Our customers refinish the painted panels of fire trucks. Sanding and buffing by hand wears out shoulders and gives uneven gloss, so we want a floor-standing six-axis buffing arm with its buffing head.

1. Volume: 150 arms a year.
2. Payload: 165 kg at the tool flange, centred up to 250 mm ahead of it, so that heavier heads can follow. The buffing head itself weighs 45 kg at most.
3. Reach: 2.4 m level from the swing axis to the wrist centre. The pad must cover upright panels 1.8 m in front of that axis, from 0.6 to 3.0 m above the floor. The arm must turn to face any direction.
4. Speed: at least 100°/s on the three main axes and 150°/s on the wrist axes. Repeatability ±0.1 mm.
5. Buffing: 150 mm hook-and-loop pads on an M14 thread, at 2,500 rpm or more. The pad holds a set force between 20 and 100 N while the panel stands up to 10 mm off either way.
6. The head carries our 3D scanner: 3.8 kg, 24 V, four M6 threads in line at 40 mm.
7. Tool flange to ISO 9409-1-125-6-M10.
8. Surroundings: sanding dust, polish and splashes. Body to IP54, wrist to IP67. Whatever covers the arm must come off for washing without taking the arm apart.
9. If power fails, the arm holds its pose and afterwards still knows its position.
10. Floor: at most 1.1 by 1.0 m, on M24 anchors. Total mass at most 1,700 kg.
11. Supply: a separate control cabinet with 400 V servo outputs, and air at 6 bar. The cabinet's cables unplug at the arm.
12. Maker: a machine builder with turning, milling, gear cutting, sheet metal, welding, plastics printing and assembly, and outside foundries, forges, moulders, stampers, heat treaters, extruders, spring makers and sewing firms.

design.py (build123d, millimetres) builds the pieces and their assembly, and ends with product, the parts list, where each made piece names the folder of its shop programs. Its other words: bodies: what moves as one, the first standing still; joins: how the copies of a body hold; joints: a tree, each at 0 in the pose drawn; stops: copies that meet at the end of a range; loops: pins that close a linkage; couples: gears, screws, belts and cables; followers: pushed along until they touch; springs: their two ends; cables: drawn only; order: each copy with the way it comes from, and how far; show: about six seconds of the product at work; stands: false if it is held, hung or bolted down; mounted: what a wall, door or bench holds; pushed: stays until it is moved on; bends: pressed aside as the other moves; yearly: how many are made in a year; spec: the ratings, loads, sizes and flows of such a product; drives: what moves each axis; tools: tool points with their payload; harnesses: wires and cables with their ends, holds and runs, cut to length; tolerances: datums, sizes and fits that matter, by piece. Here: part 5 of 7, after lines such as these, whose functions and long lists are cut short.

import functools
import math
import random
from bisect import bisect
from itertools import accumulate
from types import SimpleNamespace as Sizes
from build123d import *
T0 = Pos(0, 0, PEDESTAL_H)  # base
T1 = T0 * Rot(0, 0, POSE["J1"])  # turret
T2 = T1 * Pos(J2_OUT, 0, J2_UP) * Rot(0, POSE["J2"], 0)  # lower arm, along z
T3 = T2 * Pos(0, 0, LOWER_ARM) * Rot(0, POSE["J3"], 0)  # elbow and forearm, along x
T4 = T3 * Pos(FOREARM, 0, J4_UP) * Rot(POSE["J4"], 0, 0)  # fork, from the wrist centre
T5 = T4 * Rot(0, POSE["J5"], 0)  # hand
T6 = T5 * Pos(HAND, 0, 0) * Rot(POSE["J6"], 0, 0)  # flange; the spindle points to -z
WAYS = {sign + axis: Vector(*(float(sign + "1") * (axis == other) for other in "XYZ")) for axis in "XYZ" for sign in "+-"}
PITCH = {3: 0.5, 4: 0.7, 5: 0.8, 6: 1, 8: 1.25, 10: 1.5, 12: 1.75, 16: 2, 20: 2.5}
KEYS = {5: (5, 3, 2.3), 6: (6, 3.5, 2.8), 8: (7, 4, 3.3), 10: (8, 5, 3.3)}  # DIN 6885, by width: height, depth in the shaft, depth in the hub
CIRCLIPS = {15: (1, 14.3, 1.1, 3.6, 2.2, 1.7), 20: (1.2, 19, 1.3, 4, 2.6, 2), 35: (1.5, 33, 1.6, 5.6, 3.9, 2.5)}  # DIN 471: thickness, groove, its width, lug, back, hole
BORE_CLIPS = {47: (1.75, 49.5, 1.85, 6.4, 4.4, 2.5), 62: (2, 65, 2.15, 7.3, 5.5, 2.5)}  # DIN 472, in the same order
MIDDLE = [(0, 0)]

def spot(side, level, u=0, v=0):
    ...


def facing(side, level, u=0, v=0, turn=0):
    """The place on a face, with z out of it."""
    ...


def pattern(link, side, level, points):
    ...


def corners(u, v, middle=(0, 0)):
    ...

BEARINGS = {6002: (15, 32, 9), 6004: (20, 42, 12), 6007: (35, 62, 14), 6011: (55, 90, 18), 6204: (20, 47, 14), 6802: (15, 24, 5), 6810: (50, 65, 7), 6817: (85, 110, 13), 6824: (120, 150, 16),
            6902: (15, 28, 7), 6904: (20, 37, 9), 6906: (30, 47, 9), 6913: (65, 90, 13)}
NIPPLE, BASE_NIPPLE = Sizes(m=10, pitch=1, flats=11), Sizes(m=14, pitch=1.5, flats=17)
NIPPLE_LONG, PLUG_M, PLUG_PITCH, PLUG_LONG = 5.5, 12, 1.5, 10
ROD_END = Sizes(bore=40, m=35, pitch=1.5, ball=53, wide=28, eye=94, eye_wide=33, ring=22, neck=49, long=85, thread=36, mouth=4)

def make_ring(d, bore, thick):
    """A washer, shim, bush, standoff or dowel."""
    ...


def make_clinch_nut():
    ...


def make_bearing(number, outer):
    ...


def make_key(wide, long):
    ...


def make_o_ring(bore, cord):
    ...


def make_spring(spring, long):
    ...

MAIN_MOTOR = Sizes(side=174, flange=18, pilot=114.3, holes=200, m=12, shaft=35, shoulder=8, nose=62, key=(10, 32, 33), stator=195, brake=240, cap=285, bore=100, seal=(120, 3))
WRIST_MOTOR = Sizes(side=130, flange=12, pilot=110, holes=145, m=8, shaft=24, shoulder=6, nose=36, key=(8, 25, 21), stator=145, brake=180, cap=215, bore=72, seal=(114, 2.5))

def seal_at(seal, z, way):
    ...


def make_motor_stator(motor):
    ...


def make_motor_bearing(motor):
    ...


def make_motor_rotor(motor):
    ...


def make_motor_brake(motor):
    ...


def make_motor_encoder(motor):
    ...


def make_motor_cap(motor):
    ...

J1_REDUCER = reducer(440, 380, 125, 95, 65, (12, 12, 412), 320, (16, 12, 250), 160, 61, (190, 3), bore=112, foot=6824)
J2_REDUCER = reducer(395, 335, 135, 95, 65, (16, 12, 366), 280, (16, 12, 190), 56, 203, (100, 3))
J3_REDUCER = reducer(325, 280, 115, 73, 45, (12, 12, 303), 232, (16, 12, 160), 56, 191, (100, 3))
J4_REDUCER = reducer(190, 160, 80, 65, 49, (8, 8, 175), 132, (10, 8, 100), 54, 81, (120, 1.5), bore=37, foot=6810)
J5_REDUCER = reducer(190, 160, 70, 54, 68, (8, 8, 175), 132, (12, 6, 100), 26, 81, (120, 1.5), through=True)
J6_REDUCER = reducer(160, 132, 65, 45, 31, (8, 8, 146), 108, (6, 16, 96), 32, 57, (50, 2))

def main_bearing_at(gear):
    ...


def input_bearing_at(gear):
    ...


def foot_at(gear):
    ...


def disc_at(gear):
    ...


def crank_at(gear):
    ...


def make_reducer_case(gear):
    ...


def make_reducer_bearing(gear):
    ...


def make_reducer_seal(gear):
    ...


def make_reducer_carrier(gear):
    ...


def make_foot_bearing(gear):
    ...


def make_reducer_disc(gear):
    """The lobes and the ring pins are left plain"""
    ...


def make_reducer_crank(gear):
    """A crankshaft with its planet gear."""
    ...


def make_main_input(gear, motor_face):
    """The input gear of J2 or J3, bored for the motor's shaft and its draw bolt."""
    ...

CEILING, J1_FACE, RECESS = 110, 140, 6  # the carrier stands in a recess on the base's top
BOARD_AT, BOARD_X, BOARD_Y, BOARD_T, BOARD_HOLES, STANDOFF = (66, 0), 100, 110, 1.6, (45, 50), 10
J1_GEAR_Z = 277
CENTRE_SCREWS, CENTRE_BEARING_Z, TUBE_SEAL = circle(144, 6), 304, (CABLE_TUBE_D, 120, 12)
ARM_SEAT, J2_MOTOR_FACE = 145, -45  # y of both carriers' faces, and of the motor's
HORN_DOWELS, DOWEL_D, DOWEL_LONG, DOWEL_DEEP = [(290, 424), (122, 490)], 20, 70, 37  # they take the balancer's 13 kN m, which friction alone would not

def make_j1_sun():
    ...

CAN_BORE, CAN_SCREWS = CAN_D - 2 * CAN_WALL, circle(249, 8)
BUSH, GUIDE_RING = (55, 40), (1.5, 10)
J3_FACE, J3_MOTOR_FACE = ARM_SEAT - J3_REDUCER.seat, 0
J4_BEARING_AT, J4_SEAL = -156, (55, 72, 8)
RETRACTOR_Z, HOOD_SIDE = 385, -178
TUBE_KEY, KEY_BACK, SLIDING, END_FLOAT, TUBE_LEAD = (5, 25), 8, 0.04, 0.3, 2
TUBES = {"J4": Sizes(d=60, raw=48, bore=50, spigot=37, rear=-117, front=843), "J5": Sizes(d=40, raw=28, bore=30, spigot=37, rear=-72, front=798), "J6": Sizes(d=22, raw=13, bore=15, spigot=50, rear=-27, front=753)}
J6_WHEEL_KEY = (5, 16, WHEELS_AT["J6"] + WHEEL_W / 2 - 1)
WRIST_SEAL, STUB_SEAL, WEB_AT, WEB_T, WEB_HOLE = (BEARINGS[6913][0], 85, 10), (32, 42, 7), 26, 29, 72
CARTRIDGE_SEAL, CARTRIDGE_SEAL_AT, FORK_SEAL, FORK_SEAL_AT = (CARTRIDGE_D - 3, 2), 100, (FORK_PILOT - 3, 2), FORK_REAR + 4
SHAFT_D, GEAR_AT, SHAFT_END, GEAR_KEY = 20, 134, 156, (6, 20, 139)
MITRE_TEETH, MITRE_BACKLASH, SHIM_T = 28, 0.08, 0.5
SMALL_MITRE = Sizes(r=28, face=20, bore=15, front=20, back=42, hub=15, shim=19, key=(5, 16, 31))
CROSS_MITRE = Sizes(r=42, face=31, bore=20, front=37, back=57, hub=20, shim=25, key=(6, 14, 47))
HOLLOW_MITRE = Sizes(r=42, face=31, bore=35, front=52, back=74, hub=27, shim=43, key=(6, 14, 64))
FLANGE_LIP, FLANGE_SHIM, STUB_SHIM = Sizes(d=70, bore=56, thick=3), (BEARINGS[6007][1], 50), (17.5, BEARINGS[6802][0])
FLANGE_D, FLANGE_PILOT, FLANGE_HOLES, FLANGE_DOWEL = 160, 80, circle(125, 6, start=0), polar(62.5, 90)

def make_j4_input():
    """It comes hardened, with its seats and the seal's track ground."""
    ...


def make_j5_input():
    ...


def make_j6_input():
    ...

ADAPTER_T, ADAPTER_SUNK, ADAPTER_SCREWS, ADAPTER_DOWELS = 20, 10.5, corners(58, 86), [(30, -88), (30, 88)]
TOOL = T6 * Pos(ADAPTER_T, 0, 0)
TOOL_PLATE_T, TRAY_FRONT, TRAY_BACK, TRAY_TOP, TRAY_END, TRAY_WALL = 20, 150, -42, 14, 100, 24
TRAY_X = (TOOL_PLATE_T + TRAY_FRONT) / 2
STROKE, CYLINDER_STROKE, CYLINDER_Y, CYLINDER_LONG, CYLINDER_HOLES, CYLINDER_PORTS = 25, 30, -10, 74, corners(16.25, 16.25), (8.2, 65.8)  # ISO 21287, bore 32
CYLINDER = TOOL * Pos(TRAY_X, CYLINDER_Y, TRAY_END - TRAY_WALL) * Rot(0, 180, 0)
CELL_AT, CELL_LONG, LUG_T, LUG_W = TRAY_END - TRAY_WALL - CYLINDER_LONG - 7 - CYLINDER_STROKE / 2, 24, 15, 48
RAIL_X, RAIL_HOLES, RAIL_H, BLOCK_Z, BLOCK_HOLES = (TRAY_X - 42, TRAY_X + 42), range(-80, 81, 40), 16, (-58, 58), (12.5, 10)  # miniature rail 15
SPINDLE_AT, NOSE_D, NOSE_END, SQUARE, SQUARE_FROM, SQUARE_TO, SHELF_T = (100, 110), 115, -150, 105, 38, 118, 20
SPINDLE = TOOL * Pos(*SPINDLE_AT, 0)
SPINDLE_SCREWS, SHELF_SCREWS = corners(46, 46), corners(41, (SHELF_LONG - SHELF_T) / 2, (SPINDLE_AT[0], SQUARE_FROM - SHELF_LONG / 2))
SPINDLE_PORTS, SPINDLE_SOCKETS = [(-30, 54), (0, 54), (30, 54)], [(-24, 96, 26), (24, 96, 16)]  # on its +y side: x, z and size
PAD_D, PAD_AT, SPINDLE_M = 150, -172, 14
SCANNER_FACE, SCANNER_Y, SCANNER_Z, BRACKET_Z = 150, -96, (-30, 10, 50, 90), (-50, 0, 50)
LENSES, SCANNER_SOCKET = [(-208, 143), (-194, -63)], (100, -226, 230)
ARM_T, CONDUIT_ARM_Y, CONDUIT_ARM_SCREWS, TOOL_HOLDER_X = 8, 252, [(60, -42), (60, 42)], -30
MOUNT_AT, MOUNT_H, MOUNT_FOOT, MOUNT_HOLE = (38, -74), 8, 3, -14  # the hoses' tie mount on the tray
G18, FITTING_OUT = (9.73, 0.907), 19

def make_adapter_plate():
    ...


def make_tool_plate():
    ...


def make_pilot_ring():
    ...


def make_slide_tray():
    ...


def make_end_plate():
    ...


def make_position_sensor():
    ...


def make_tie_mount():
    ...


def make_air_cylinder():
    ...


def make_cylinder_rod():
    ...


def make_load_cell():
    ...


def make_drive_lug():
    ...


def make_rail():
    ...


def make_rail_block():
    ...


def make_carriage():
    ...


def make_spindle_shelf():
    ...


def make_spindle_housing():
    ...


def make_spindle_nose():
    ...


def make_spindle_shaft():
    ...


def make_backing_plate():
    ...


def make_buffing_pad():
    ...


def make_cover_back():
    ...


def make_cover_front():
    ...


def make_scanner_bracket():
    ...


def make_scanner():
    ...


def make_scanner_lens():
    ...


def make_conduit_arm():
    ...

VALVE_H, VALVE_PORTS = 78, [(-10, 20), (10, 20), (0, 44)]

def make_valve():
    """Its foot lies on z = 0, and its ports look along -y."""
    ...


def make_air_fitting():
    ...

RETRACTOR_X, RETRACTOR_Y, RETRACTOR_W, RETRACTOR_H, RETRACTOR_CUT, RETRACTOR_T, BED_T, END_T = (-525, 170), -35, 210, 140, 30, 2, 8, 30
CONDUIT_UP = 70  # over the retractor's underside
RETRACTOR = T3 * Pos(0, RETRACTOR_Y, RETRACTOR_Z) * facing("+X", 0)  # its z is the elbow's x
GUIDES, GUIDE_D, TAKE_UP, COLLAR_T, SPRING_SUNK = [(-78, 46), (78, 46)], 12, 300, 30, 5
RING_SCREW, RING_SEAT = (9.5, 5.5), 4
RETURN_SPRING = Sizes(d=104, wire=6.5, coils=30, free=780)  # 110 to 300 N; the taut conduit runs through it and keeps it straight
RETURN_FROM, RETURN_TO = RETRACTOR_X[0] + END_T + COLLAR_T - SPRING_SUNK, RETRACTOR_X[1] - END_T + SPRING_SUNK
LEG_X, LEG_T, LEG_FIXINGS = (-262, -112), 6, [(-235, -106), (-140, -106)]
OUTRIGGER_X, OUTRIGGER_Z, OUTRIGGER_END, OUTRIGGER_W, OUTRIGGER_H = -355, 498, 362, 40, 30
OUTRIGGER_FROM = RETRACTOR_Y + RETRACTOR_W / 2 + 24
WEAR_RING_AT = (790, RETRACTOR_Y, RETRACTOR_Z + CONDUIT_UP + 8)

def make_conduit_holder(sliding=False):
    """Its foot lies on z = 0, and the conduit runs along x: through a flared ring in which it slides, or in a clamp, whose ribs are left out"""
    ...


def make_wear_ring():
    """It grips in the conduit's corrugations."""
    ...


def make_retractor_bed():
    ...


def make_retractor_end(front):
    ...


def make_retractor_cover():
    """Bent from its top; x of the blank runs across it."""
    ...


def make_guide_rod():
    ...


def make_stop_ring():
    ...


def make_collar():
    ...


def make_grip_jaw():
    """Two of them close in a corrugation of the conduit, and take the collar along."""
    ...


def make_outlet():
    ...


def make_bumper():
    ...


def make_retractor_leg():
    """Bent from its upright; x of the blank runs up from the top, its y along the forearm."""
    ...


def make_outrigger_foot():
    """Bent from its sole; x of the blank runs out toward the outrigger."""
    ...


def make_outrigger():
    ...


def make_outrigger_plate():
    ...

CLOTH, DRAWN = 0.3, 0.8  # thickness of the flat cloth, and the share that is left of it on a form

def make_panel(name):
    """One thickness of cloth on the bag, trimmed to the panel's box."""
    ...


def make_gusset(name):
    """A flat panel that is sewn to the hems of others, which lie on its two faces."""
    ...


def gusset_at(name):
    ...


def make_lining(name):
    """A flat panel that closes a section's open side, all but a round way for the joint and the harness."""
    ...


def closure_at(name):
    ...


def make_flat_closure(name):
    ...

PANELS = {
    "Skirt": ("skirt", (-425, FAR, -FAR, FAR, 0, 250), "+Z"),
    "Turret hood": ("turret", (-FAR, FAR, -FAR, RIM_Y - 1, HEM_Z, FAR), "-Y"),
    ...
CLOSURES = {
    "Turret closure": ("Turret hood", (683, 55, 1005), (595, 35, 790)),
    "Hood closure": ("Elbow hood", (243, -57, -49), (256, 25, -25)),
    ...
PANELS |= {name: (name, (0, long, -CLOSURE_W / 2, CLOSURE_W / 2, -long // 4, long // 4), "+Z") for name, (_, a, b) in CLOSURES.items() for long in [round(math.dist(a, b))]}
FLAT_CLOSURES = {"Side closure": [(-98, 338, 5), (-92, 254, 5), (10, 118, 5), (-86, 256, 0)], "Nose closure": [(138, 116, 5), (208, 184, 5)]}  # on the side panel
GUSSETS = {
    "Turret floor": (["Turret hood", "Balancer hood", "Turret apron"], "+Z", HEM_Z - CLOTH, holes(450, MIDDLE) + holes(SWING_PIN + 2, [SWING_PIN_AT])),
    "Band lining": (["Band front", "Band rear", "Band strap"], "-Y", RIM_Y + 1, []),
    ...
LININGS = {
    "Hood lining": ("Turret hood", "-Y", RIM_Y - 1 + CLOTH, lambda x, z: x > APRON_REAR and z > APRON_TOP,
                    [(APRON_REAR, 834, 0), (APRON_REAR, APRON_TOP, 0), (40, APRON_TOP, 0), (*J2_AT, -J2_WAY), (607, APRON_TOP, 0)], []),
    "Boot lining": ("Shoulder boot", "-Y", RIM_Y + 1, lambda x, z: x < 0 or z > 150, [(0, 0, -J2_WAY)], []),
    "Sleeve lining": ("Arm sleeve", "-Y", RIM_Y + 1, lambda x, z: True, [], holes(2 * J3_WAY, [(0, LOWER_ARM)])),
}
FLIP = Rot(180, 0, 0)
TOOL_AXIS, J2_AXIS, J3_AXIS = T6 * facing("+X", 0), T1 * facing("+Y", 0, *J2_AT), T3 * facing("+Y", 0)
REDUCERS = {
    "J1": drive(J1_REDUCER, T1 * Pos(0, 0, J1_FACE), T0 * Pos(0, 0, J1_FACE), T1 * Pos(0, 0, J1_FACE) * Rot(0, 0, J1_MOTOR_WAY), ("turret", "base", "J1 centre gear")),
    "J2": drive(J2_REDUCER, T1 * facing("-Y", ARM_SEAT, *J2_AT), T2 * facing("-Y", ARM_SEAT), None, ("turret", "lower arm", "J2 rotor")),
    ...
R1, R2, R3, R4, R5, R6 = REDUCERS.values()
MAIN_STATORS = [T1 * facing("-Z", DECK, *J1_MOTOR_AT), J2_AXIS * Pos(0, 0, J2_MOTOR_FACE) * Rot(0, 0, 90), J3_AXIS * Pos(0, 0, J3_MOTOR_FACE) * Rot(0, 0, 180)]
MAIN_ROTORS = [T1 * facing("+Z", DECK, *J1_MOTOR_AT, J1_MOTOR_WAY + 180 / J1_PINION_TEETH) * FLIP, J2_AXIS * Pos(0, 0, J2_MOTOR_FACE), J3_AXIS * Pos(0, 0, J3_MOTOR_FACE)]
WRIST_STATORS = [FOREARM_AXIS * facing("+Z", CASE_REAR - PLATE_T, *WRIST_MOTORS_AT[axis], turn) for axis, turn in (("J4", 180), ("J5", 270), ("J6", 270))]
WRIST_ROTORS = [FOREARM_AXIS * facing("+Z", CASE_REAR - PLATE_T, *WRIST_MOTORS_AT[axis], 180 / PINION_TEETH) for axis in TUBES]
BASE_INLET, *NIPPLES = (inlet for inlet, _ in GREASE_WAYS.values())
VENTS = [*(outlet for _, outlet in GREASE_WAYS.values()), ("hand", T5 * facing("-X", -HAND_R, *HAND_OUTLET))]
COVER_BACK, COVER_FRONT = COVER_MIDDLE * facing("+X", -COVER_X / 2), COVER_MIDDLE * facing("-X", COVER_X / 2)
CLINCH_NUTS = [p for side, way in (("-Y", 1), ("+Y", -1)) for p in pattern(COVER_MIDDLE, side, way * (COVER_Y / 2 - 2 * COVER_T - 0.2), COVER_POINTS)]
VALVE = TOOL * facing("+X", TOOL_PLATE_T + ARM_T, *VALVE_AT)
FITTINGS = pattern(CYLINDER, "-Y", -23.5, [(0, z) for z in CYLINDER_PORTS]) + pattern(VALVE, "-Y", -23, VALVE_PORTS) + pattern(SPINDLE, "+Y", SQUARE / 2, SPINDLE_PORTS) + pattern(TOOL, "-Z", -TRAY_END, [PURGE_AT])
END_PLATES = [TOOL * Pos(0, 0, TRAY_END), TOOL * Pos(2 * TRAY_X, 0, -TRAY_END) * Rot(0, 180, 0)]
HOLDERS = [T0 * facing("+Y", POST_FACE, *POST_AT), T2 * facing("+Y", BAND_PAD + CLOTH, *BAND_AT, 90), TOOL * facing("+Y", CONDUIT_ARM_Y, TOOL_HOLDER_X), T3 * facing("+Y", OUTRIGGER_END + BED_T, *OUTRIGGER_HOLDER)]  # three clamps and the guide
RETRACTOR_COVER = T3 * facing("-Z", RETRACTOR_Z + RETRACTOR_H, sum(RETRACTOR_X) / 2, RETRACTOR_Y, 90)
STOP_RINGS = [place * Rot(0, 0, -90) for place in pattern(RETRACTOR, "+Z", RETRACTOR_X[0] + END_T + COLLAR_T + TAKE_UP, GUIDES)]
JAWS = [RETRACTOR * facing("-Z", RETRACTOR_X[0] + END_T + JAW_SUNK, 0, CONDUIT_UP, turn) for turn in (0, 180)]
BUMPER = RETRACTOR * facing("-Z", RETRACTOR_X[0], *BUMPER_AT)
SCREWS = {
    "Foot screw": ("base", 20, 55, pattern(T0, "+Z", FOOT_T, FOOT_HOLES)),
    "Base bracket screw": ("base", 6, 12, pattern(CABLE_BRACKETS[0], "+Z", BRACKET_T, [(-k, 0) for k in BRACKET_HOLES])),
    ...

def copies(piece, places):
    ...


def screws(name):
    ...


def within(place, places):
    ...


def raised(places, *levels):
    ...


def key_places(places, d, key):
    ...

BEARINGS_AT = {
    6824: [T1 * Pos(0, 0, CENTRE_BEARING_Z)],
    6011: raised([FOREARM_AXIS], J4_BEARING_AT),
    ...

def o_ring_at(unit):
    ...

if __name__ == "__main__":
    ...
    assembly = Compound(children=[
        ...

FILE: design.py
        *copies(make_bearing(6007, True), BEARINGS_AT[6007]),  # Bearing 6007 outer
        *copies(make_bearing(6007, False), BEARINGS_AT[6007]),  # Bearing 6007 inner
        *copies(make_bearing(6004, True), BEARINGS_AT[6004]),  # Bearing 6004 outer
        *copies(make_bearing(6004, False), BEARINGS_AT[6004]),  # Bearing 6004 inner
        *copies(make_bearing(6204, True), BEARINGS_AT[6204]),  # Bearing 6204 outer
        *copies(make_bearing(6204, False), BEARINGS_AT[6204]),  # Bearing 6204 inner
        *copies(make_bearing(6817, True), BEARINGS_AT[6817]),  # Bearing 6817 outer
        *copies(make_bearing(6817, False), BEARINGS_AT[6817]),  # Bearing 6817 inner
        *copies(make_motor_stator(MAIN_MOTOR), MAIN_STATORS),  # Main motor stator
        *copies(make_motor_brake(MAIN_MOTOR), MAIN_STATORS),  # Main motor brake
        *copies(make_motor_encoder(MAIN_MOTOR), MAIN_STATORS),  # Main motor encoder
        *copies(make_motor_cap(MAIN_MOTOR), MAIN_STATORS),  # Main motor cap
        *copies(make_motor_bearing(MAIN_MOTOR), raised(MAIN_STATORS, -MAIN_MOTOR.flange, -MAIN_MOTOR.stator)),  # Main motor bearing
        *copies(make_motor_rotor(MAIN_MOTOR), MAIN_ROTORS),  # Main motor rotor
        *copies(make_key(*MAIN_MOTOR.key[:2]), key_places(MAIN_ROTORS, MAIN_MOTOR.shaft, MAIN_MOTOR.key)),  # Main motor key
        *copies(make_o_ring(*MAIN_MOTOR.seal), [stator * seal_at(MAIN_MOTOR.seal, 0, -1) for stator in MAIN_STATORS]),  # Main motor O-ring
        *copies(make_motor_stator(WRIST_MOTOR), WRIST_STATORS),  # Wrist motor stator
        *copies(make_motor_brake(WRIST_MOTOR), WRIST_STATORS),  # Wrist motor brake
        *copies(make_motor_encoder(WRIST_MOTOR), WRIST_STATORS),  # Wrist motor encoder
        *copies(make_motor_cap(WRIST_MOTOR), WRIST_STATORS),  # Wrist motor cap
        *copies(make_motor_bearing(WRIST_MOTOR), raised(WRIST_STATORS, -WRIST_MOTOR.flange, -WRIST_MOTOR.stator)),  # Wrist motor bearing
        *copies(make_motor_rotor(WRIST_MOTOR), WRIST_ROTORS),  # Wrist motor rotor
        *copies(make_key(*WRIST_MOTOR.key[:2]), key_places(WRIST_ROTORS, WRIST_MOTOR.shaft, WRIST_MOTOR.key)),  # Wrist motor key
        *copies(make_o_ring(*WRIST_MOTOR.seal), [stator * seal_at(WRIST_MOTOR.seal, 0, -1) for stator in WRIST_STATORS]),  # Wrist motor O-ring
        R1.case * make_reducer_case(J1_REDUCER),  # J1 reducer case-1
        R1.case * make_reducer_seal(J1_REDUCER),  # J1 reducer seal-1
        R1.carrier * make_reducer_carrier(J1_REDUCER),  # J1 reducer carrier-1
        R1.sun * make_j1_sun(),  # J1 reducer input-1
        R1.carrier * Pos(0, 0, foot_at(J1_REDUCER)) * make_foot_bearing(J1_REDUCER),  # J1 reducer input bearing-1
        *copies(make_reducer_bearing(J1_REDUCER), within(R1.case, main_bearing_at(J1_REDUCER))),  # J1 reducer bearing
        *copies(make_reducer_disc(J1_REDUCER), within(R1.carrier, disc_at(J1_REDUCER))),  # J1 reducer disc
        *copies(make_reducer_crank(J1_REDUCER), within(R1.carrier, crank_at(J1_REDUCER))),  # J1 reducer crank
        o_ring_at(R1) * make_o_ring(*J1_REDUCER.seal),  # J1 O-ring-1
        R1.carrier * seal_at(J1_REDUCER.face_seal, 0, 1) * make_o_ring(*J1_REDUCER.face_seal),  # J1 carrier O-ring-1
        R2.case * make_reducer_case(J2_REDUCER),  # J2 reducer case-1
        R2.case * make_reducer_seal(J2_REDUCER),  # J2 reducer seal-1
        R2.carrier * make_reducer_carrier(J2_REDUCER),  # J2 reducer carrier-1
        R2.sun * make_main_input(J2_REDUCER, ARM_SEAT - J2_MOTOR_FACE),  # J2 reducer input-1
        *copies(make_reducer_bearing(J2_REDUCER), within(R2.case, main_bearing_at(J2_REDUCER))),  # J2 reducer bearing
        *copies(make_reducer_disc(J2_REDUCER), within(R2.carrier, disc_at(J2_REDUCER))),  # J2 reducer disc
        *copies(make_reducer_crank(J2_REDUCER), within(R2.carrier, crank_at(J2_REDUCER))),  # J2 reducer crank
        o_ring_at(R2) * make_o_ring(*J2_REDUCER.seal),  # J2 O-ring-1
        R2.carrier * seal_at(J2_REDUCER.face_seal, 0, 1) * make_o_ring(*J2_REDUCER.face_seal),  # J2 carrier O-ring-1
        R3.case * make_reducer_case(J3_REDUCER),  # J3 reducer case-1
        R3.case * make_reducer_seal(J3_REDUCER),  # J3 reducer seal-1
        R3.carrier * make_reducer_carrier(J3_REDUCER),  # J3 reducer carrier-1
        R3.sun * make_main_input(J3_REDUCER, ARM_SEAT - J3_MOTOR_FACE),  # J3 reducer input-1
        *copies(make_reducer_bearing(J3_REDUCER), within(R3.case, main_bearing_at(J3_REDUCER))),  # J3 reducer bearing
        *copies(make_reducer_disc(J3_REDUCER), within(R3.carrier, disc_at(J3_REDUCER))),  # J3 reducer disc
        *copies(make_reducer_crank(J3_REDUCER), within(R3.carrier, crank_at(J3_REDUCER))),  # J3 reducer crank
        o_ring_at(R3) * make_o_ring(*J3_REDUCER.seal),  # J3 O-ring-1
        R3.carrier * seal_at(J3_REDUCER.face_seal, 0, 1) * make_o_ring(*J3_REDUCER.face_seal),  # J3 carrier O-ring-1
        R4.case * make_reducer_case(J4_REDUCER),  # J4 reducer case-1
        R4.case * make_reducer_seal(J4_REDUCER),  # J4 reducer seal-1
        R4.carrier * make_reducer_carrier(J4_REDUCER),  # J4 reducer carrier-1
        R4.sun * make_j4_input(),  # J4 reducer input-1
        R4.carrier * Pos(0, 0, foot_at(J4_REDUCER)) * make_foot_bearing(J4_REDUCER),  # J4 reducer input bearing-1
        *copies(make_reducer_bearing(J4_REDUCER), within(R4.case, main_bearing_at(J4_REDUCER))),  # J4 reducer bearing
        *copies(make_reducer_disc(J4_REDUCER), within(R4.carrier, disc_at(J4_REDUCER))),  # J4 reducer disc
        *copies(make_reducer_crank(J4_REDUCER), within(R4.carrier, crank_at(J4_REDUCER))),  # J4 reducer crank
        o_ring_at(R4) * make_o_ring(*J4_REDUCER.seal),  # J4 O-ring-1
        R4.carrier * seal_at(J4_REDUCER.face_seal, 0, 1) * make_o_ring(*J4_REDUCER.face_seal),  # J4 carrier O-ring-1
        R5.case * make_reducer_case(J5_REDUCER),  # J5 reducer case-1
        R5.case * make_reducer_seal(J5_REDUCER),  # J5 reducer seal-1
        R5.carrier * make_reducer_carrier(J5_REDUCER),  # J5 reducer carrier-1
        R5.sun * make_j5_input(),  # J5 reducer input-1
        *copies(make_ring(BEARINGS[6904][1], *BEARINGS[6904][::2]), within(R5.carrier, input_bearing_at(J5_REDUCER))),  # J5 reducer input bearing
        *copies(make_reducer_bearing(J5_REDUCER), within(R5.case, main_bearing_at(J5_REDUCER))),  # J5 reducer bearing
        *copies(make_reducer_disc(J5_REDUCER), within(R5.carrier, disc_at(J5_REDUCER))),  # J5 reducer disc
        *copies(make_reducer_crank(J5_REDUCER), within(R5.carrier, crank_at(J5_REDUCER))),  # J5 reducer crank
        o_ring_at(R5) * make_o_ring(*J5_REDUCER.seal),  # J5 O-ring-1
        R5.carrier * seal_at(J5_REDUCER.face_seal, 0, 1) * make_o_ring(*J5_REDUCER.face_seal),  # J5 carrier O-ring-1
        R6.case * make_reducer_case(J6_REDUCER),  # J6 reducer case-1
        R6.case * make_reducer_seal(J6_REDUCER),  # J6 reducer seal-1
        R6.carrier * make_reducer_carrier(J6_REDUCER),  # J6 reducer carrier-1
        R6.sun * make_j6_input(),  # J6 reducer input-1
        *copies(make_reducer_bearing(J6_REDUCER), within(R6.case, main_bearing_at(J6_REDUCER))),  # J6 reducer bearing
        *copies(make_reducer_disc(J6_REDUCER), within(R6.carrier, disc_at(J6_REDUCER))),  # J6 reducer disc
        *copies(make_reducer_crank(J6_REDUCER), within(R6.carrier, crank_at(J6_REDUCER))),  # J6 reducer crank
        o_ring_at(R6) * make_o_ring(*J6_REDUCER.seal),  # J6 O-ring-1
        R6.carrier * seal_at(J6_REDUCER.face_seal, 0, 1) * make_o_ring(*J6_REDUCER.face_seal),  # J6 carrier O-ring-1
        TOOL_AXIS * make_pilot_ring(),  # Pilot ring-1
        TOOL_AXIS * Pos(*FLANGE_DOWEL, -10) * make_ring(10, 0, 20),  # Tool dowel-1
        T6 * make_adapter_plate(),  # Adapter plate-1
        *copies(make_ring(8, 0, 20), pattern(TOOL_AXIS, "+Z", ADAPTER_T - 12, ADAPTER_DOWELS)),  # Adapter dowel
        TOOL * make_tool_plate(),  # Tool plate-1
        TOOL * make_slide_tray(),  # Slide tray-1
        *copies(make_end_plate(), END_PLATES),  # End plate
        CYLINDER * make_position_sensor(),  # Position sensor-1
        TOOL * make_drive_lug(),  # Drive lug-1
        TOOL * make_carriage(),  # Carriage-1
        TOOL * make_spindle_shelf(),  # Spindle shelf-1
        TOOL * make_scanner(),  # Scanner-1
        CYLINDER * make_air_cylinder(),  # Air cylinder-1
        CYLINDER * Pos(0, 0, CYLINDER_STROKE / 2) * make_cylinder_rod(),  # Cylinder rod-1
        TOOL * Pos(TRAY_X, CYLINDER_Y, CELL_AT) * make_load_cell(),  # Load cell-1
        *copies(make_rail(), [TOOL * Pos(x, TRAY_TOP, 0) for x in RAIL_X]),  # Rail
        *copies(make_rail_block(), [TOOL * Pos(x, TRAY_TOP, z) for x in RAIL_X for z in BLOCK_Z]),  # Rail block
        SPINDLE * make_spindle_housing(),  # Spindle housing-1
        SPINDLE * make_spindle_nose(),  # Spindle nose-1
        SPINDLE * make_spindle_shaft(),  # Spindle shaft-1
        SPINDLE * make_backing_plate(),  # Backing plate-1
        SPINDLE * make_buffing_pad(),  # Buffing pad-1
        COVER_BACK * make_cover_back(),  # Cover back-1
        COVER_FRONT * make_cover_front(),  # Cover front-1
        *copies(make_clinch_nut(), CLINCH_NUTS),  # Clinch nut
        TOOL * facing("-X", SCANNER_FACE + 5, TRAY_BACK) * make_scanner_bracket(),  # Scanner bracket-1
        *copies(make_scanner_lens(), pattern(TOOL, "+X", SCANNER_FACE + 10, LENSES)),  # Scanner lens
        TOOL * facing("-X", TOOL_PLATE_T + ARM_T) * make_conduit_arm(),  # Conduit arm-1
        VALVE * make_valve(),  # Valve-1
        *copies(make_air_fitting(), FITTINGS),  # Air fitting
        TOOL * Pos(MOUNT_AT[0], TRAY_BACK, MOUNT_AT[1]) * make_tie_mount(),  # Tie mount-1
        *copies(make_conduit_holder(), HOLDERS[:3]),  # Conduit holder
        HOLDERS[3] * make_conduit_holder(sliding=True),  # Conduit guide-1
        T3 * facing("+X", *WEAR_RING_AT) * make_wear_ring(),  # Wear ring-1
        T3 * Pos(0, 0, RETRACTOR_Z) * make_retractor_bed(),  # Retractor bed-1
        RETRACTOR * Pos(0, 0, RETRACTOR_X[0]) * make_retractor_end(False),  # Retractor rear end-1
        RETRACTOR * Pos(0, 0, RETRACTOR_X[1] - END_T) * make_retractor_end(True),  # Retractor front end-1
        *copies(make_guide_rod(), pattern(RETRACTOR, "+Z", 0, GUIDES)),  # Guide rod
        *copies(make_stop_ring(), STOP_RINGS),  # Stop ring
        RETRACTOR * Pos(0, 0, RETRACTOR_X[0] + END_T) * make_collar(),  # Collar-1
        *copies(make_grip_jaw(), JAWS),  # Grip jaw
        RETRACTOR * Pos(0, CONDUIT_UP, RETURN_FROM) * make_spring(RETURN_SPRING, RETURN_TO - RETURN_FROM),  # Return spring-1
        RETRACTOR_COVER * make_retractor_cover(),  # Retractor cover-1
        RETRACTOR * Pos(0, CONDUIT_UP, RETRACTOR_X[1]) * make_outlet(),  # Outlet-1
        BUMPER * make_bumper(),  # Bumper-1
        T3 * facing("+Y", HOOD_SIDE - CLOTH - LEG_T, 0, RETRACTOR_Z, -90) * make_retractor_leg(),  # Retractor leg-1
        T3 * facing("+Z", RETRACTOR_Z - LEG_T, OUTRIGGER_X, OUTRIGGER_FROM, 90) * make_outrigger_foot(),  # Outrigger foot-1
        T3 * make_outrigger(),  # Outrigger-1
        T3 * facing("-Y", OUTRIGGER_END + BED_T) * make_outrigger_plate(),  # Outrigger plate-1
        T0 * make_panel("Skirt"),  # Skirt-1
        T1 * make_panel("Turret hood"),  # Turret hood-1
        T1 * make_panel("Balancer hood"),  # Balancer hood-1
        T1 * make_panel("Turret apron"),  # Turret apron-1
        T1 * make_panel("Balancer flap"),  # Balancer flap-1
        T2 * make_panel("Shoulder boot"),  # Shoulder boot-1
        T2 * make_panel("Band front"),  # Band front-1
        T2 * make_panel("Band rear"),  # Band rear-1
        T2 * make_panel("Arm sleeve"),  # Arm sleeve-1
        T2 * make_panel("Band strap"),  # Band strap-1
        T3 * make_panel("Elbow hood"),  # Elbow hood-1
        T3 * make_panel("Motor pouch"),  # Motor pouch-1
        T3 * make_panel("Forearm sleeve"),  # Forearm sleeve-1
        T4 * make_panel("Wrist sleeve"),  # Wrist sleeve-1
        *copies(make_panel("Cheek cap"), [T4, T4 * FLIP]),  # Cheek cap
        T5 * make_panel("Hand gaiter"),  # Hand gaiter-1
        T6 * make_panel("Flange bell"),  # Flange bell-1
        T1 * gusset_at("Turret floor") * make_gusset("Turret floor"),  # Turret floor-1
        T2 * gusset_at("Band lining") * make_gusset("Band lining"),  # Band lining-1
        T2 * gusset_at("Band patch") * make_gusset("Band patch"),  # Band patch-1
        T3 * gusset_at("Side panel") * make_gusset("Side panel"),  # Side panel-1
        T3 * gusset_at("Nose gusset") * make_gusset("Nose gusset"),  # Nose gusset-1
        T4 * gusset_at("Wrist gusset") * make_gusset("Wrist gusset"),  # Wrist gusset-1
        *copies(make_gusset("Cheek disc"), [link * gusset_at("Cheek disc") for link in (T4, T4 * FLIP)]),  # Cheek disc
        T5 * gusset_at("Gaiter disc") * make_gusset("Gaiter disc"),  # Gaiter disc-1
        T6 * gusset_at("Bell collar") * make_gusset("Bell collar"),  # Bell collar-1
        T1 * gusset_at("Hood lining") * make_lining("Hood lining"),  # Hood lining-1
        T2 * gusset_at("Boot lining") * make_lining("Boot lining"),  # Boot lining-1
        T2 * gusset_at("Sleeve lining") * make_lining("Sleeve lining"),  # Sleeve lining-1
        T1 * closure_at("Turret closure") * make_panel("Turret closure"),  # Turret closure-1

        T3 * closure_at("Hood closure") * make_panel("Hood closure"),  # Hood closure-1
        T3 * closure_at("Top closure") * make_panel("Top closure"),  # Top closure-1
        T3 * closure_at("Pouch closure") * make_panel("Pouch closure"),  # Pouch closure-1
        T3 * closure_at("Rear closure") * make_panel("Rear closure"),  # Rear closure-1
        T3 * closure_at("Cuff closure") * make_panel("Cuff closure"),  # Cuff closure-1
        T3 * closure_at("Front closure") * make_panel("Front closure"),  # Front closure-1
        T3 * facing("-Y", HOOD_SIDE - CLOTH) * make_flat_closure("Side closure"),  # Side closure-1
        T3 * facing("-Y", HOOD_SIDE - CLOTH) * make_flat_closure("Nose closure"),  # Nose closure-1
        *screws("Foot screw"),  # Foot screw
        *screws("Base bracket screw"),  # Base bracket screw
        *screws("Panel screw"),  # Panel screw
        *screws("Socket screw"),  # Socket screw
        *screws("Battery box screw"),  # Battery box screw
        *screws("Earth screw"),  # Earth screw
        *screws("Board screw"),  # Board screw
        *screws("J1 carrier screw"),  # J1 carrier screw
        *screws("J1 case screw"),  # J1 case screw
        *screws("Centre gear screw"),  # Centre gear screw
        *screws("J1 motor screw"),  # J1 motor screw
        *screws("J2 case screw"),  # J2 case screw
        *screws("J2 motor screw"),  # J2 motor screw
        *screws("J2 draw bolt"),  # J2 draw bolt
        *screws("J2 carrier screw"),  # J2 carrier screw
        *screws("Horn screw"),  # Horn screw
        *screws("J2 stop screw"),  # J2 stop screw
        *screws("Turret mast screw"),  # Turret mast screw
        *screws("Anchor pin screw"),  # Anchor pin screw
        *screws("Crank pin screw"),  # Crank pin screw
        *screws("Can screw"),  # Can screw
        *screws("Piston screw"),  # Piston screw
        *screws("Arm bracket screw"),  # Arm bracket screw
        *screws("J3 carrier screw"),  # J3 carrier screw
        *screws("J3 case screw"),  # J3 case screw
        *screws("J3 motor screw"),  # J3 motor screw
        *screws("J3 draw bolt"),  # J3 draw bolt
        *screws("J3 stop screw"),  # J3 stop screw
        *screws("Elbow mast screw"),  # Elbow mast screw
        *screws("Motor plate screw"),  # Motor plate screw
        *screws("Wrist motor screw"),  # Wrist motor screw
        *screws("J4 draw bolt"),  # J4 draw bolt
        *screws("J5 draw bolt"),  # J5 draw bolt
        *screws("J6 draw bolt"),  # J6 draw bolt
        *screws("Forearm screw"),  # Forearm screw
        *screws("J4 case screw"),  # J4 case screw
        *screws("J4 carrier screw"),  # J4 carrier screw
        *screws("Fork screw"),  # Fork screw
        *screws("J5 case screw"),  # J5 case screw
        *screws("J5 carrier screw"),  # J5 carrier screw
        *screws("Left cartridge screw"),  # Left cartridge screw
        *screws("Right cartridge screw"),  # Right cartridge screw
        *screws("Hand cartridge screw"),  # Hand cartridge screw
        *screws("Left cover screw"),  # Left cover screw
        *screws("Right cover screw"),  # Right cover screw
        *screws("J6 case screw"),  # J6 case screw
        *screws("J6 carrier screw"),  # J6 carrier screw
        *screws("Tool screw"),  # Tool screw
        *screws("Adapter screw"),  # Adapter screw
        *screws("End plate button screw"),  # End plate button screw
        *screws("Tray screw"),  # Tray screw
        *screws("Rail screw"),  # Rail screw
        *screws("Cylinder screw"),  # Cylinder screw
        *screws("Load cell screw"),  # Load cell screw
        *screws("Block screw"),  # Block screw
        *screws("Lug screw"),  # Lug screw
        *screws("Shelf screw"),  # Shelf screw
        *screws("Spindle screw"),  # Spindle screw
        *screws("Spindle cover screw"),  # Spindle cover screw
        *screws("Cover button screw"),  # Cover button screw
        *screws("Scanner bracket screw"),  # Scanner bracket screw
        *screws("Scanner screw"),  # Scanner screw
        *screws("Conduit arm screw"),  # Conduit arm screw
        *screws("Mount button screw"),  # Mount button screw
        *screws("Valve screw"),  # Valve screw
        *screws("Post holder screw"),  # Post holder screw
        *screws("Arm holder screw"),  # Arm holder screw
        *screws("Outrigger holder screw"),  # Outrigger holder screw
        *screws("Tool holder screw"),  # Tool holder screw
        *screws("Bed screw"),  # Bed screw
        *screws("End screw"),  # End screw
        *screws("Guide screw"),  # Guide screw
        *screws("Jaw button screw"),  # Jaw button screw
        *screws("Stop ring screw"),  # Stop ring screw
        *screws("Outlet screw"),  # Outlet screw
        *screws("Bumper screw"),  # Bumper screw
        *screws("Retractor button screw"),  # Retractor button screw
        *screws("Bed fixing screw"),  # Bed fixing screw
        *screws("Leg screw"),  # Leg screw
        *screws("Outrigger screw"),  # Outrigger screw
    ])


# ---------------------------------------------------------------- pieces
IRON, CAST_ALLOY, STEEL, SHAFT_STEEL, GEAR_STEEL = "ductile iron", "aluminium A356", "mild steel S235", "steel C45", "case-hardening steel 16MnCr5"
TOUGH_STEEL, FRAME_STEEL = "alloy steel 42CrMo4", "structural steel S355"
ALLOY, SHEET_ALLOY, ACETAL, RUBBER = "aluminium 6061-T6", "aluminium 5052-H32", "acetal (POM)", "rubber NBR"
YELLOW, BLACK, GREY, SUIT = "#f0cc14 paint", "#141416 paint", "#6d7073 paint", "#f0cc14 fabric"
# material and finish: the pieces that are made so
MADE = {
    (STEEL, BLACK): ["Floor plate", "Pedestal shell", "Top plate", "Conduit post", "Connector panel", "Can bottom", "Can tube", "Can ring", "Can cap"],
    (STEEL, "zinc steel"): ["Cable tube", "Cable bracket", "Cable mast", "Draw washer", "Pin keeper", "Grip jaw"],
    (FRAME_STEEL, BLACK): ["Outrigger foot"],
    (TOUGH_STEEL, "blackened steel"): ["Stop post", "Pivot pin", "Stop dog", "Dog pin", "Swing pin", "Foot dowel"],
    (IRON, YELLOW): ["Base", "Turret", "Horn", "Lower arm", "Elbow", "Fork", "Hand"],
    (CAST_ALLOY, YELLOW): ["Forearm", "Cheek cover"],
    (GEAR_STEEL, "steel"): ["Centre gear", "J1 pinion", "J4 pinion", "J5 pinion", "J6 pinion", "J4 wheel", "J5 wheel", "J6 wheel", "Cheek gear", "Idler gear"],
    (SHAFT_STEEL, "steel"): ["Balancer rod", "J4 tube", "J5 tube", "J6 tube", "J6 shaft", "J5 stub", "J6 stub", "J5 cross shaft", "Cross shaft", "Idler pin", "Cartridge", "Guide rod"],
    (SHAFT_STEEL, "blackened steel"): ["J4 flange", "Tool flange", "Pilot ring", "Piston"],
    ("spring steel", "blackened steel"): ["Outer spring", "Middle spring", "Inner spring", "Return spring"],
    (ALLOY, "aluminium"): ["Motor plate", "Adapter plate", "Tool plate", "Drive lug", "Carriage", "Spindle shelf"],
    (ALLOY, BLACK): ["Slide tray", "Retractor bed", "Retractor rear end", "Retractor front end", "Outrigger", "Outrigger plate"],
    (SHEET_ALLOY, BLACK): ["Retractor cover", "Retractor leg", "Scanner bracket", "Conduit arm", "End plate"],
    (SHEET_ALLOY, GREY): ["Cover back", "Cover front"],
    (ACETAL, "black plastic"): ["Collar", "Outlet", "Bumper"],
    (RUBBER, "black rubber"): ["Buffer", "Panel gasket", "Cheek gasket"],
    ("FR4", "green plastic"): ["Encoder board"],
    ("fabric", SUIT): [name for name in (*PANELS, *GUSSETS, *LININGS) if not name.startswith("Band") and name not in CLOSURES],
    ("fabric", "#141416 fabric"): [*(name for name in (*PANELS, *GUSSETS) if name.startswith("Band")), *CLOSURES, *FLAT_CLOSURES],
}


def thread(m, start, end, male=False, pitch=None):
    return {"male": male, "d": m, "pitch": pitch or PITCH[m], "from": list(start), "to": list(end)}


def tappings(side, level, m, depth, points, pitch=None):
    return [thread(m, spot(side, level, *p), spot(side, level, *p) - WAYS[side] * depth, pitch=pitch) for p in points]


def stud(m, z0, z1, pitch=None):
    return [thread(m, (0, 0, z0), (0, 0, z1), True, pitch)]


def bought(name, grams, material="steel", finish=None, threads=None):
    return {"bought": name, "grams": grams, "material": material, "finish": finish or material, **({"threads": threads} if threads else {})}


def o_ring(seal):
    return {"bought": "ORING {}x{}".format(*seal)}


def key(wide, long):
    return bought(f"parallel key DIN6885 A {wide} x {KEYS[wide][0]} x {long}, steel C45", round(wide * KEYS[wide][0] * (long - 0.2 * wide) * 0.0078, 1))


def circlip(d):
    thick, root, wide = CIRCLIPS[d][:3]
    return bought(f"shaft circlip DIN 471 {d} x {thick}, groove {root} x {wide}", {15: 0.7, 20: 1.3, 35: 4}[d], "spring steel", "blackened steel") | {"flexible": True}


def bore_clip(d, grams):
    thick, root, wide = BORE_CLIPS[d][:3]
    return bought(f"bore circlip DIN 472 {d} x {thick}, groove {root} x {wide}", grams, "spring steel", "blackened steel") | {"flexible": True}


def shim_pack(d, bore):
    return bought(f"pack of shim rings {bore} x {d}, {SHIM_T} thick, in steps of 0.05", round(0.003 * (d ** 2 - bore ** 2), 1))


def shaft_seal(sizes, grams):
    return bought("rotary shaft seal {} x {} x {}, type A, nbr".format(*sizes), grams, RUBBER, "black rubber")


def bearing(number, ring):
    bore, d, wide = BEARINGS[number]
    sealed = "-2RS" * (number in (6802, 6817, 6906))  # these close a gear room
    if bore <= 25 and not sealed:
        return {"bought": f"BEARING {number}"}
    return bought(f"deep groove ball bearing {number}{sealed}, {bore} x {d} x {wide}", round((d * d - bore * bore) * wide * {"outer": 0.003, "inner": 0.0014}[ring]), "bearing steel", "steel")


MOTOR_PARTS, REDUCER_PARTS = ("stator", "brake", "encoder", "cap", "bearing", "rotor"), {"case": 1, "seal": 1, "bearing": 2, "carrier": 1, "disc": 2, "crank": 3, "input": 1}
INPUT_BEARING_GRAMS = {"J1": 530, "J4": 50, "J5": 36}


def motor_pieces(size, motor, name, grams):
    finishes = (BLACK, BLACK, "aluminium", "#c0281e plastic", "steel", "steel")
    materials = ("steel", "steel", "aluminium", "PA6", "bearing steel", "steel")
    threads = [None] * 5 + [tappings("+Z", motor.nose, motor.m, 2.5 * motor.m, MIDDLE)]
    return {**{f"{size} motor {part}": bought(name, *rest) for part, *rest in zip(MOTOR_PARTS, grams, materials, finishes, threads)}, f"{size} motor key": key(*motor.key[:2]), f"{size} motor O-ring": o_ring(motor.seal)}


def reducer_pieces(axis, torque, grams):
    gear = REDUCERS[axis].gear
    name = f"{'hollow ' * bool(gear.bore)}cycloidal reducer {gear.d} x {gear.long}, {gear.ratio}:1, {torque} N m, with main bearings and input gear{' on two ball bearings' * gear.through}{' on a ball bearing' * bool(gear.foot)}"
    threads = {"carrier": not gear.through and tappings("-Z", 0, gear.carrier_m, 1.8 * gear.carrier_m, gear.carrier_holes), "input": axis == "J1" and tappings("+Z", J1_GEAR_Z - J1_FACE, 8, 18, CENTRE_SCREWS)}
    return {**{f"{axis} reducer {part}": bought(name, g, *((RUBBER, "black rubber") if part == "seal" else ("steel", None)), threads.get(part)) for part, g in zip(REDUCER_PARTS, grams)},
            **({f"{axis} reducer input bearing": bought(name, INPUT_BEARING_GRAMS[axis], "bearing steel", "steel")} if axis in INPUT_BEARING_GRAMS else {}), f"{axis} O-ring": o_ring(gear.seal), f"{axis} carrier O-ring": o_ring(gear.face_seal)}


ROD_END_NAME, RAIL_NAME = "hydraulic cylinder rod end M35 x 1.5, female, bore 40, 100 kN, maintenance-free, sealed and lined with PTFE fabric", "profile rail and carriage miniature 15, standard, 200 long, 4.61 kN"
CYLINDER_NAME, SPINDLE_NAME, SCANNER_NAME = "compact air cylinder 32 x 30, inside thread M8, with 24 V position sensor", "servo spindle 400 V 2.2 kW, 3000 rpm, air cooled, M14 nose", "stereo 3D scanner 24 V 30 W"
LARGE_MITRES, SMALL_MITRES_NAME = (f"spiral mitre gear, module {2 * mitre.r // MITRE_TEETH}, {MITRE_TEETH} teeth, hardened, lapped in pairs" for mitre in (CROSS_MITRE, SMALL_MITRE))
PIECES = {
    **{name: {"folder": name.lower().replace(" ", "_"), "material": material, "finish": finish} for (material, finish), names in MADE.items() for name in names},
    **{name: {"bought": f"ISO{7380 if 'button' in name else 4762} M{m}x{long}"} for name, (_, m, long, _) in SCREWS.items()},
    **{f"Bearing {number} {ring}": bearing(number, ring) for number in BEARINGS_AT for ring in ("outer", "inner")},
    **motor_pieces("Main", MAIN_MOTOR, "AC servo motor 400 V 4.5 kW, 30 N m, 20 A, 4000 rpm, 40 N m at 3400 rpm for 3 s, flange 174, with 24 V brake and absolute encoder", (18500, 5500, 250, 220, 400, 8500)),
    **motor_pieces("Wrist", WRIST_MOTOR, "AC servo motor 400 V 2.5 kW, 12 N m, 7.5 A, 4000 rpm, flange 130, with 24 V brake and absolute encoder", (7000, 2200, 200, 120, 120, 3200)),
    **reducer_pieces("J1", 4900, (27000, 130, 2600, 30000, 6600, 1150, 7500)),
    **reducer_pieces("J2", 5400, (23500, 150, 1950, 31000, 6200, 2450, 1850)),
    **reducer_pieces("J3", 4900, (14200, 80, 1100, 18000, 3600, 1280, 1300)),
    **reducer_pieces("J4", 980, (3300, 25, 230, 3900, 740, 170, 800)),
    **reducer_pieces("J5", 980, (2900, 15, 230, 3700, 660, 270, 260)),
    **reducer_pieces("J6", 570, (1950, 10, 130, 2300, 420, 130, 210)),
    **{f"{what} mitre": bought(name, grams) for what, name, grams in (("Hollow", LARGE_MITRES, 580), ("Cross", LARGE_MITRES, 580), ("Small", SMALL_MITRES_NAME, 230))},
    **{f"{what} mitre {part}": piece for what, mitre in (("Hollow", HOLLOW_MITRE), ("Cross", CROSS_MITRE), ("Small", SMALL_MITRE)) for part, piece in (("key", key(*mitre.key[:2])), ("clip", circlip(mitre.bore)),
       ("shim", shim_pack(mitre.shim, mitre.bore)))},
    "J4 flange shim": shim_pack(*FLANGE_SHIM), "J4 flange clip": bore_clip(FLANGE_SHIM[0], 11), "J6 stub shim": shim_pack(*STUB_SHIM), "J6 stub clip": circlip(STUB_SHIM[1]),
    **{f"{axis} tube key": key(*TUBE_KEY) for axis in TUBES},
    "J6 wheel key": key(*J6_WHEEL_KEY[:2]), "Gear key": key(*GEAR_KEY[:2]), "Gear clip": circlip(SHAFT_D), "J1 pinion clip": circlip(MAIN_MOTOR.shaft), "Idler clip": bore_clip(BEARINGS[6204][1], 6.5),
    "Tube seal": shaft_seal(TUBE_SEAL, 55), "J4 seal": shaft_seal(J4_SEAL, 22), "Wrist seal": shaft_seal(WRIST_SEAL, 32), "Stub seal": shaft_seal(STUB_SEAL, 8), "Fork O-ring": o_ring(FORK_SEAL), "Cartridge O-ring": o_ring(CARTRIDGE_SEAL),
    "Horn dowel": bought(f"hardened dowel pin ISO 8734 {DOWEL_D} m6 x {DOWEL_LONG}", 172),
    "Wave spring": bought("nested wave spring of three turns for a bearing 32 across, 4.8 free, 270 N at 3", 3, "spring steel", "steel"),
    "Guide ring": bought(f"split piston guide ring {CAN_BORE} x {GUIDE_RING[1]} x {GUIDE_RING[0]}, bronze-filled PTFE", 33, "PTFE", "#6b5a3c plastic") | {"flexible": True},
    "Adapter dowel": {"bought": "ISO2338 8x20"}, "Plate dowel": {"bought": "ISO2338 8x20"}, "Tool dowel": {"bought": "ISO2338 10x20"}, "Standoff": {"bought": f"STANDOFF M3x{STANDOFF}"}, "Clinch nut": {"bought": "CLINCH M4"},
    **{name: bought(f"grease nipple M{size.m}x{size.pitch}, DIN 71412 A, straight", grams, "zinc steel", threads=stud(size.m, 0, -NIPPLE_LONG, size.pitch))
       for name, size, grams in (("Base nipple", BASE_NIPPLE, 14), ("Grease nipple", NIPPLE, 7))},
    **{name: bought("taper screw plug DIN 906 M12x1.5, steel, hexagon socket 6", 7, "zinc steel", threads=stud(PLUG_M, 0, -PLUG_LONG, PLUG_PITCH)) for name in ("Vent plug", "Can plug")},
    "Rod end body": bought(ROD_END_NAME, 1750, "steel", "zinc steel", [thread(ROD_END.m, (0, 0, ROD_END.mouth - ROD_END.long), (0, 0, ROD_END.thread - ROD_END.long), pitch=ROD_END.pitch)]),
    "Rod end ball": bought(ROD_END_NAME, 160, "bearing steel", "chrome"),
    "Rod bush": bought("wrapped composite bush 50 x 55 x 40", 120, "steel"),
    "Panel socket": bought("heavy-duty bulkhead power connector 830 V 40 A, size 24 B, with six motor modules of 3 x 40 A and 4 x 10 A crimp contacts", 420, "aluminium", GREY),
    "Encoder socket": bought("heavy-duty bulkhead signal connector 250 V 10 A, size 10 B, 42 crimp contacts", 220, "aluminium", GREY),
    "Battery box": bought("battery box with lid and 4 alkaline cells, 6 V", 380, "ABS", "black plastic"),
    "Rail": bought(RAIL_NAME, 212), "Rail block": bought(RAIL_NAME, 60, threads=tappings("+Y", RAIL_H, 3, 4, corners(*BLOCK_HOLES))),
    "Air cylinder": bought(CYLINDER_NAME, 310, "aluminium", threads=tappings("-Z", 0, 6, 12, CYLINDER_HOLES) + tappings("-Y", -23.5, G18[0], 7.5, [(0, z) for z in CYLINDER_PORTS], G18[1])),
    "Cylinder rod": bought(CYLINDER_NAME, 52, threads=tappings("+Z", CYLINDER_LONG + 7, 8, 14, MIDDLE)),
    "Position sensor": bought(CYLINDER_NAME, 12, "PA6", "black plastic"),
    "Load cell": bought("load cell 1 kN, tension and compression, M8 threads, M5 socket", 110, "stainless steel", threads=stud(8, 0, 10) + tappings("-Z", -CELL_LONG, 8, 12, MIDDLE)),
    "Spindle housing": bought(SPINDLE_NAME, 4600, "aluminium", "#9a9da0 paint", [*(t for side, level in (("-Z", SQUARE_FROM), ("+Z", SQUARE_TO)) for t in tappings(side, level, 6, 14, SPINDLE_SCREWS)),
                                                                                *tappings("+Y", SQUARE / 2, G18[0], 7.5, SPINDLE_PORTS, G18[1])]),
    "Spindle nose": bought(SPINDLE_NAME, 3700, "aluminium"), "Spindle shaft": bought(SPINDLE_NAME, 5200, threads=stud(SPINDLE_M, PAD_AT, PAD_AT - SPINDLE_M, 2)),
    "Backing plate": bought("backing plate 142 with hook face, M14", 190, "PA6", "black plastic", tappings("+Z", PAD_AT, SPINDLE_M, 15, MIDDLE, 2)),
    "Buffing pad": bought("foam buffing pad 150 x 25 with loop back", 25, "foam", "#2a2a2c foam"),
    "Scanner": bought(SCANNER_NAME, 3800, "aluminium", BLACK, tappings("+X", SCANNER_FACE, 6, 12, [(SCANNER_Y, z) for z in SCANNER_Z])), "Scanner lens": bought(SCANNER_NAME, 18, "glass", "#30363c glass"),
    "Valve": bought("proportional air valve 5/3, G1/8, 24 V, with exhaust silencers", 300, "aluminium", BLACK, tappings("-Y", -23, G18[0], 7.5, VALVE_PORTS, G18[1])),
    "Air fitting": bought("straight push-in connector G1/8 for hose 6", 12, "brass", "nickel", stud(G18[0], 0, -6, G18[1])),
    "Conduit holder": bought("system holder with gripping clamp for conduit NW 70", 230, "PA6", "black plastic"),
    "Conduit guide": bought("system holder with sliding ring for conduit NW 70", 220, "PA6", "black plastic"),
    "Stop ring": bought("slit clamping collar 12 x 28 x 11", 38, "steel", "blackened steel", tappings("-X", 0.8, 4, 9.4, [RING_SCREW])),
    "Tie mount": bought("screw-on mount for cable ties to 4.8 wide", 1, "PA6", "black plastic"),
    "Wear ring": bought("protector ring for conduit NW 70", 160, "PA6", "black plastic"),
}


# ---------------------------------------------------------------- bodies and joins
def each(name, *numbers):
    """The copies from 1 to a number, or from one number to another."""
    return [f"{name}-{k}" for k in range(*(1, *numbers)[-2:][:1], numbers[-1] + 1)]


def first(*names):
    return [f"{name}-1" for name in names]


def all_screws(name):
    return each(name, len(SCREWS[name][3]))


def reducer_parts(axis, *parts):
    counts = REDUCER_PARTS | {"input bearing": 2 * REDUCERS[axis].gear.through + bool(REDUCERS[axis].gear.foot)}
    return [copy for part in parts or counts for copy in each(f"{axis} reducer {part}", counts[part])]


MOTORS = {f"J{k + 1}": (("Main", "Wrist")[k // 3] + " motor", k % 3 + 1) for k in range(6)}


def motor_part(axis, part):
    return "{0} {2}-{1}".format(*MOTORS[axis], part)


def stator_parts(axis):
    size, k = MOTORS[axis]
    return [motor_part(axis, part) for part in MOTOR_PARTS[:4]] + each(f"{size} bearing", 2 * k - 1, 2 * k)


def rings(number, *numbers):
    return [f"Bearing {number} {ring}-{k}" for k in numbers or [1] for ring in ("outer", "inner")]


def mitre(size, k=1):
    return [f"{size} mitre{part}-{k}" for part in ("", " key", " clip")] + each(f"{size} mitre shim", 2 * k - 1, 2 * k)


def cheek_gear(k):
    return [f"{name}-{k}" for name in ("Cheek gear", "Gear key", "Gear clip")]


BODIES = {
    "base": [],
    "stop dog": ["Stop dog-1"],
    "turret": [*first("Turret", "Swing pin", "Horn", "Tube seal", "Bearing 6824 outer", "Pivot pin", "Pin keeper", "Rod end ball", "Turret hood", "Balancer hood", "Turret apron", "Balancer flap", "Turret floor", "Hood lining", "Turret closure"),
               *(copy for name in ("Horn dowel", "Cable mast", "Stop post", "Buffer") for copy in each(name, 2))],
    "J1 centre gear": first("Centre gear", "Bearing 6824 inner"),
    "J1 rotor": first("J1 pinion", "J1 pinion clip"), "J2 rotor": [], "J3 rotor": [],
    "balancer can": [*first("Can bottom", "Can tube", "Can ring", "Can cap", "Rod bush", "Rod end body", "Outer spring", "Middle spring", "Inner spring"), *each("Can plug", 2)],
    "balancer rod": [*first("Piston", "Guide ring", "Balancer rod"), "Rod end body-2"],
    "lower arm": [*first("Lower arm", "Shoulder boot", "Arm sleeve", "Band front", "Band rear", "Band strap", "Band lining", "Band patch", "Boot lining", "Sleeve lining"), *each("Cable bracket", 2, 3), "Pivot pin-2", "Pin keeper-2", "Rod end ball-2", "Conduit holder-2"],
    "elbow": [*first("Elbow", "Motor plate", "Wave spring", "Forearm", "J4 seal", "Wrist seal", "Bearing 6011 outer", "Bearing 6913 outer", "Bearing 6002 outer", "Elbow hood", "Motor pouch", "Side panel", "Nose gusset", "Forearm sleeve", "Retractor bed", "Retractor rear end",
                     "Retractor front end", "Retractor cover", "Retractor leg", "Return spring", "Outlet", "Bumper", "Wear ring", "Outrigger foot", "Outrigger", "Outrigger plate", *list(CLOSURES)[1:], *FLAT_CLOSURES), "Cable mast-3", "Conduit guide-1",
              *(copy for name in ("Stop post", "Buffer") for copy in each(name, 3, 4)), *(copy for name in ("Plate dowel", "Guide rod", "Stop ring") for copy in each(name, 2))],
    "collar": ["Collar-1", *each("Grip jaw", 2)],
    **{f"{axis} rotor": [f"{axis} pinion-1", f"Draw washer-{k}"] for k, axis in enumerate(TUBES, 1)},
    "J4 tube": [*first("J4 wheel", "J4 tube", "Bearing 6011 inner", "Bearing 6906 outer", "Bearing 6913 inner", "Stub seal"), *each("J4 tube key", 2)],
    "J5 tube": [*first("J5 wheel", "J5 tube", "J5 stub", "Bearing 6906 inner", "Bearing 6007 inner"), *each("Bearing 6902 outer", 2), *each("Bearing 6802 outer", 2), *each("J5 tube key", 2), *mitre("Hollow")],
    "J6 tube": [*first("J6 wheel", "J6 wheel key", "J6 shaft", "J6 tube", "J6 stub", "J6 stub shim", "J6 stub clip", "Bearing 6002 inner"), *each("Bearing 6902 inner", 2), *each("Bearing 6802 inner", 2), *each("J6 tube key", 2), *mitre("Small")],
    "fork": [*first("J4 flange", "J4 flange shim", "J4 flange clip", "Fork", "Fork O-ring", "Bearing 6007 outer", "Bearing 6817 inner", "Wrist sleeve", "Wrist gusset"), *each("Cartridge", 3), *each("Cartridge O-ring", 3),
             *each("Bearing 6004 outer", 6), *each("Gear clip", 5, 6), *(copy for name in ("Idler pin", "Bearing 6204 inner", "Cheek gasket", "Cheek cover", "Cheek cap", "Cheek disc") for copy in each(name, 2))],
    "J5 cross shaft": ["J5 cross shaft-1", *mitre("Cross"), *cheek_gear(1), *each("Bearing 6004 inner", 2)],
    "J6 cross shaft": ["Cross shaft-1", *mitre("Small", 2), *cheek_gear(2), *each("Bearing 6004 inner", 3, 4)],
    "J6 axle": ["Cross shaft-2", *mitre("Small", 3), *cheek_gear(3), *each("Bearing 6004 inner", 5, 6)],
    "J5 input": cheek_gear(4),
    "J5 idler": first("Idler gear", "Bearing 6204 outer", "Idler clip"), "J6 idler": ["Idler gear-2", "Bearing 6204 outer-2", "Idler clip-2"],
    "hand": [*first("Hand", "Bearing 6817 outer", "Hand gaiter", "Gaiter disc"), "Cartridge-4", "Cartridge O-ring-4", *each("Bearing 6004 outer", 7, 8)],
    "J6 input": ["Cross shaft-3", "Gear key-5", *mitre("Small", 4), *each("Bearing 6004 inner", 7, 8)],
    "flange": [*first("Tool flange", "Pilot ring", "Tool dowel", "Adapter plate", "Tool plate", "Slide tray", "Air cylinder", "Position sensor", "Scanner", "Scanner bracket", "Conduit arm", "Valve", "Tie mount", "Flange bell", "Bell collar"),
               *each("Rail", 2), *each("Scanner lens", 2), *each("Adapter dowel", 2), *each("End plate", 2), *each("Air fitting", 5), "Air fitting-9", "Conduit holder-3"],
    "carriage": [*first("Carriage", "Drive lug", "Load cell", "Cylinder rod", "Spindle shelf", "Spindle housing", "Spindle nose", "Cover back", "Cover front"), *each("Rail block", 4), *each("Clinch nut", 4), *each("Air fitting", 6, 8)],
    "spindle": first("Spindle shaft", "Backing plate", "Buffing pad"),
}
for axis, unit in REDUCERS.items():
    for body, parts in zip(unit.bodies, (("case", "seal", "bearing"), ("carrier", "disc", "crank", "input bearing"), ("input",))):
        BODIES[body] += reducer_parts(axis, *parts)
    BODIES[unit.bodies[0]].append(f"{axis} O-ring-1")
    BODIES[unit.bodies[1]].append(f"{axis} carrier O-ring-1")
    BODIES["turret" if axis in ("J1", "J2") else "elbow"] += [*stator_parts(axis), motor_part(axis, "O-ring")]
    BODIES[f"{axis} rotor"] += [motor_part(axis, "rotor"), motor_part(axis, "key")]
for name, (body, *_) in SCREWS.items():
    BODIES[body] += all_screws(name)
for name, fittings in (("Base nipple", [BASE_INLET]), ("Grease nipple", NIPPLES), ("Vent plug", VENTS)):
    for k, (body, _) in enumerate(fittings, 1):
        BODIES[body].append(f"{name}-{k}")


def joined(how, *pairs):
    return [[*(name if name[-1].isdigit() and "-" in name[-3:] else f"{name}-1" for name in pair), how] for pair in pairs]


CARTRIDGE_SHAFTS = ["J5 cross shaft-1", *each("Cross shaft", 3)]
JOINS = [
    *joined("weld", *((shell, plate) for shell in each("Pedestal shell", 2) for plate in ("Floor plate", "Top plate")), each("Pedestal shell", 2), ("Conduit post", "Top plate"), ("Can tube", "Can bottom"), ("Can tube", "Can ring")),
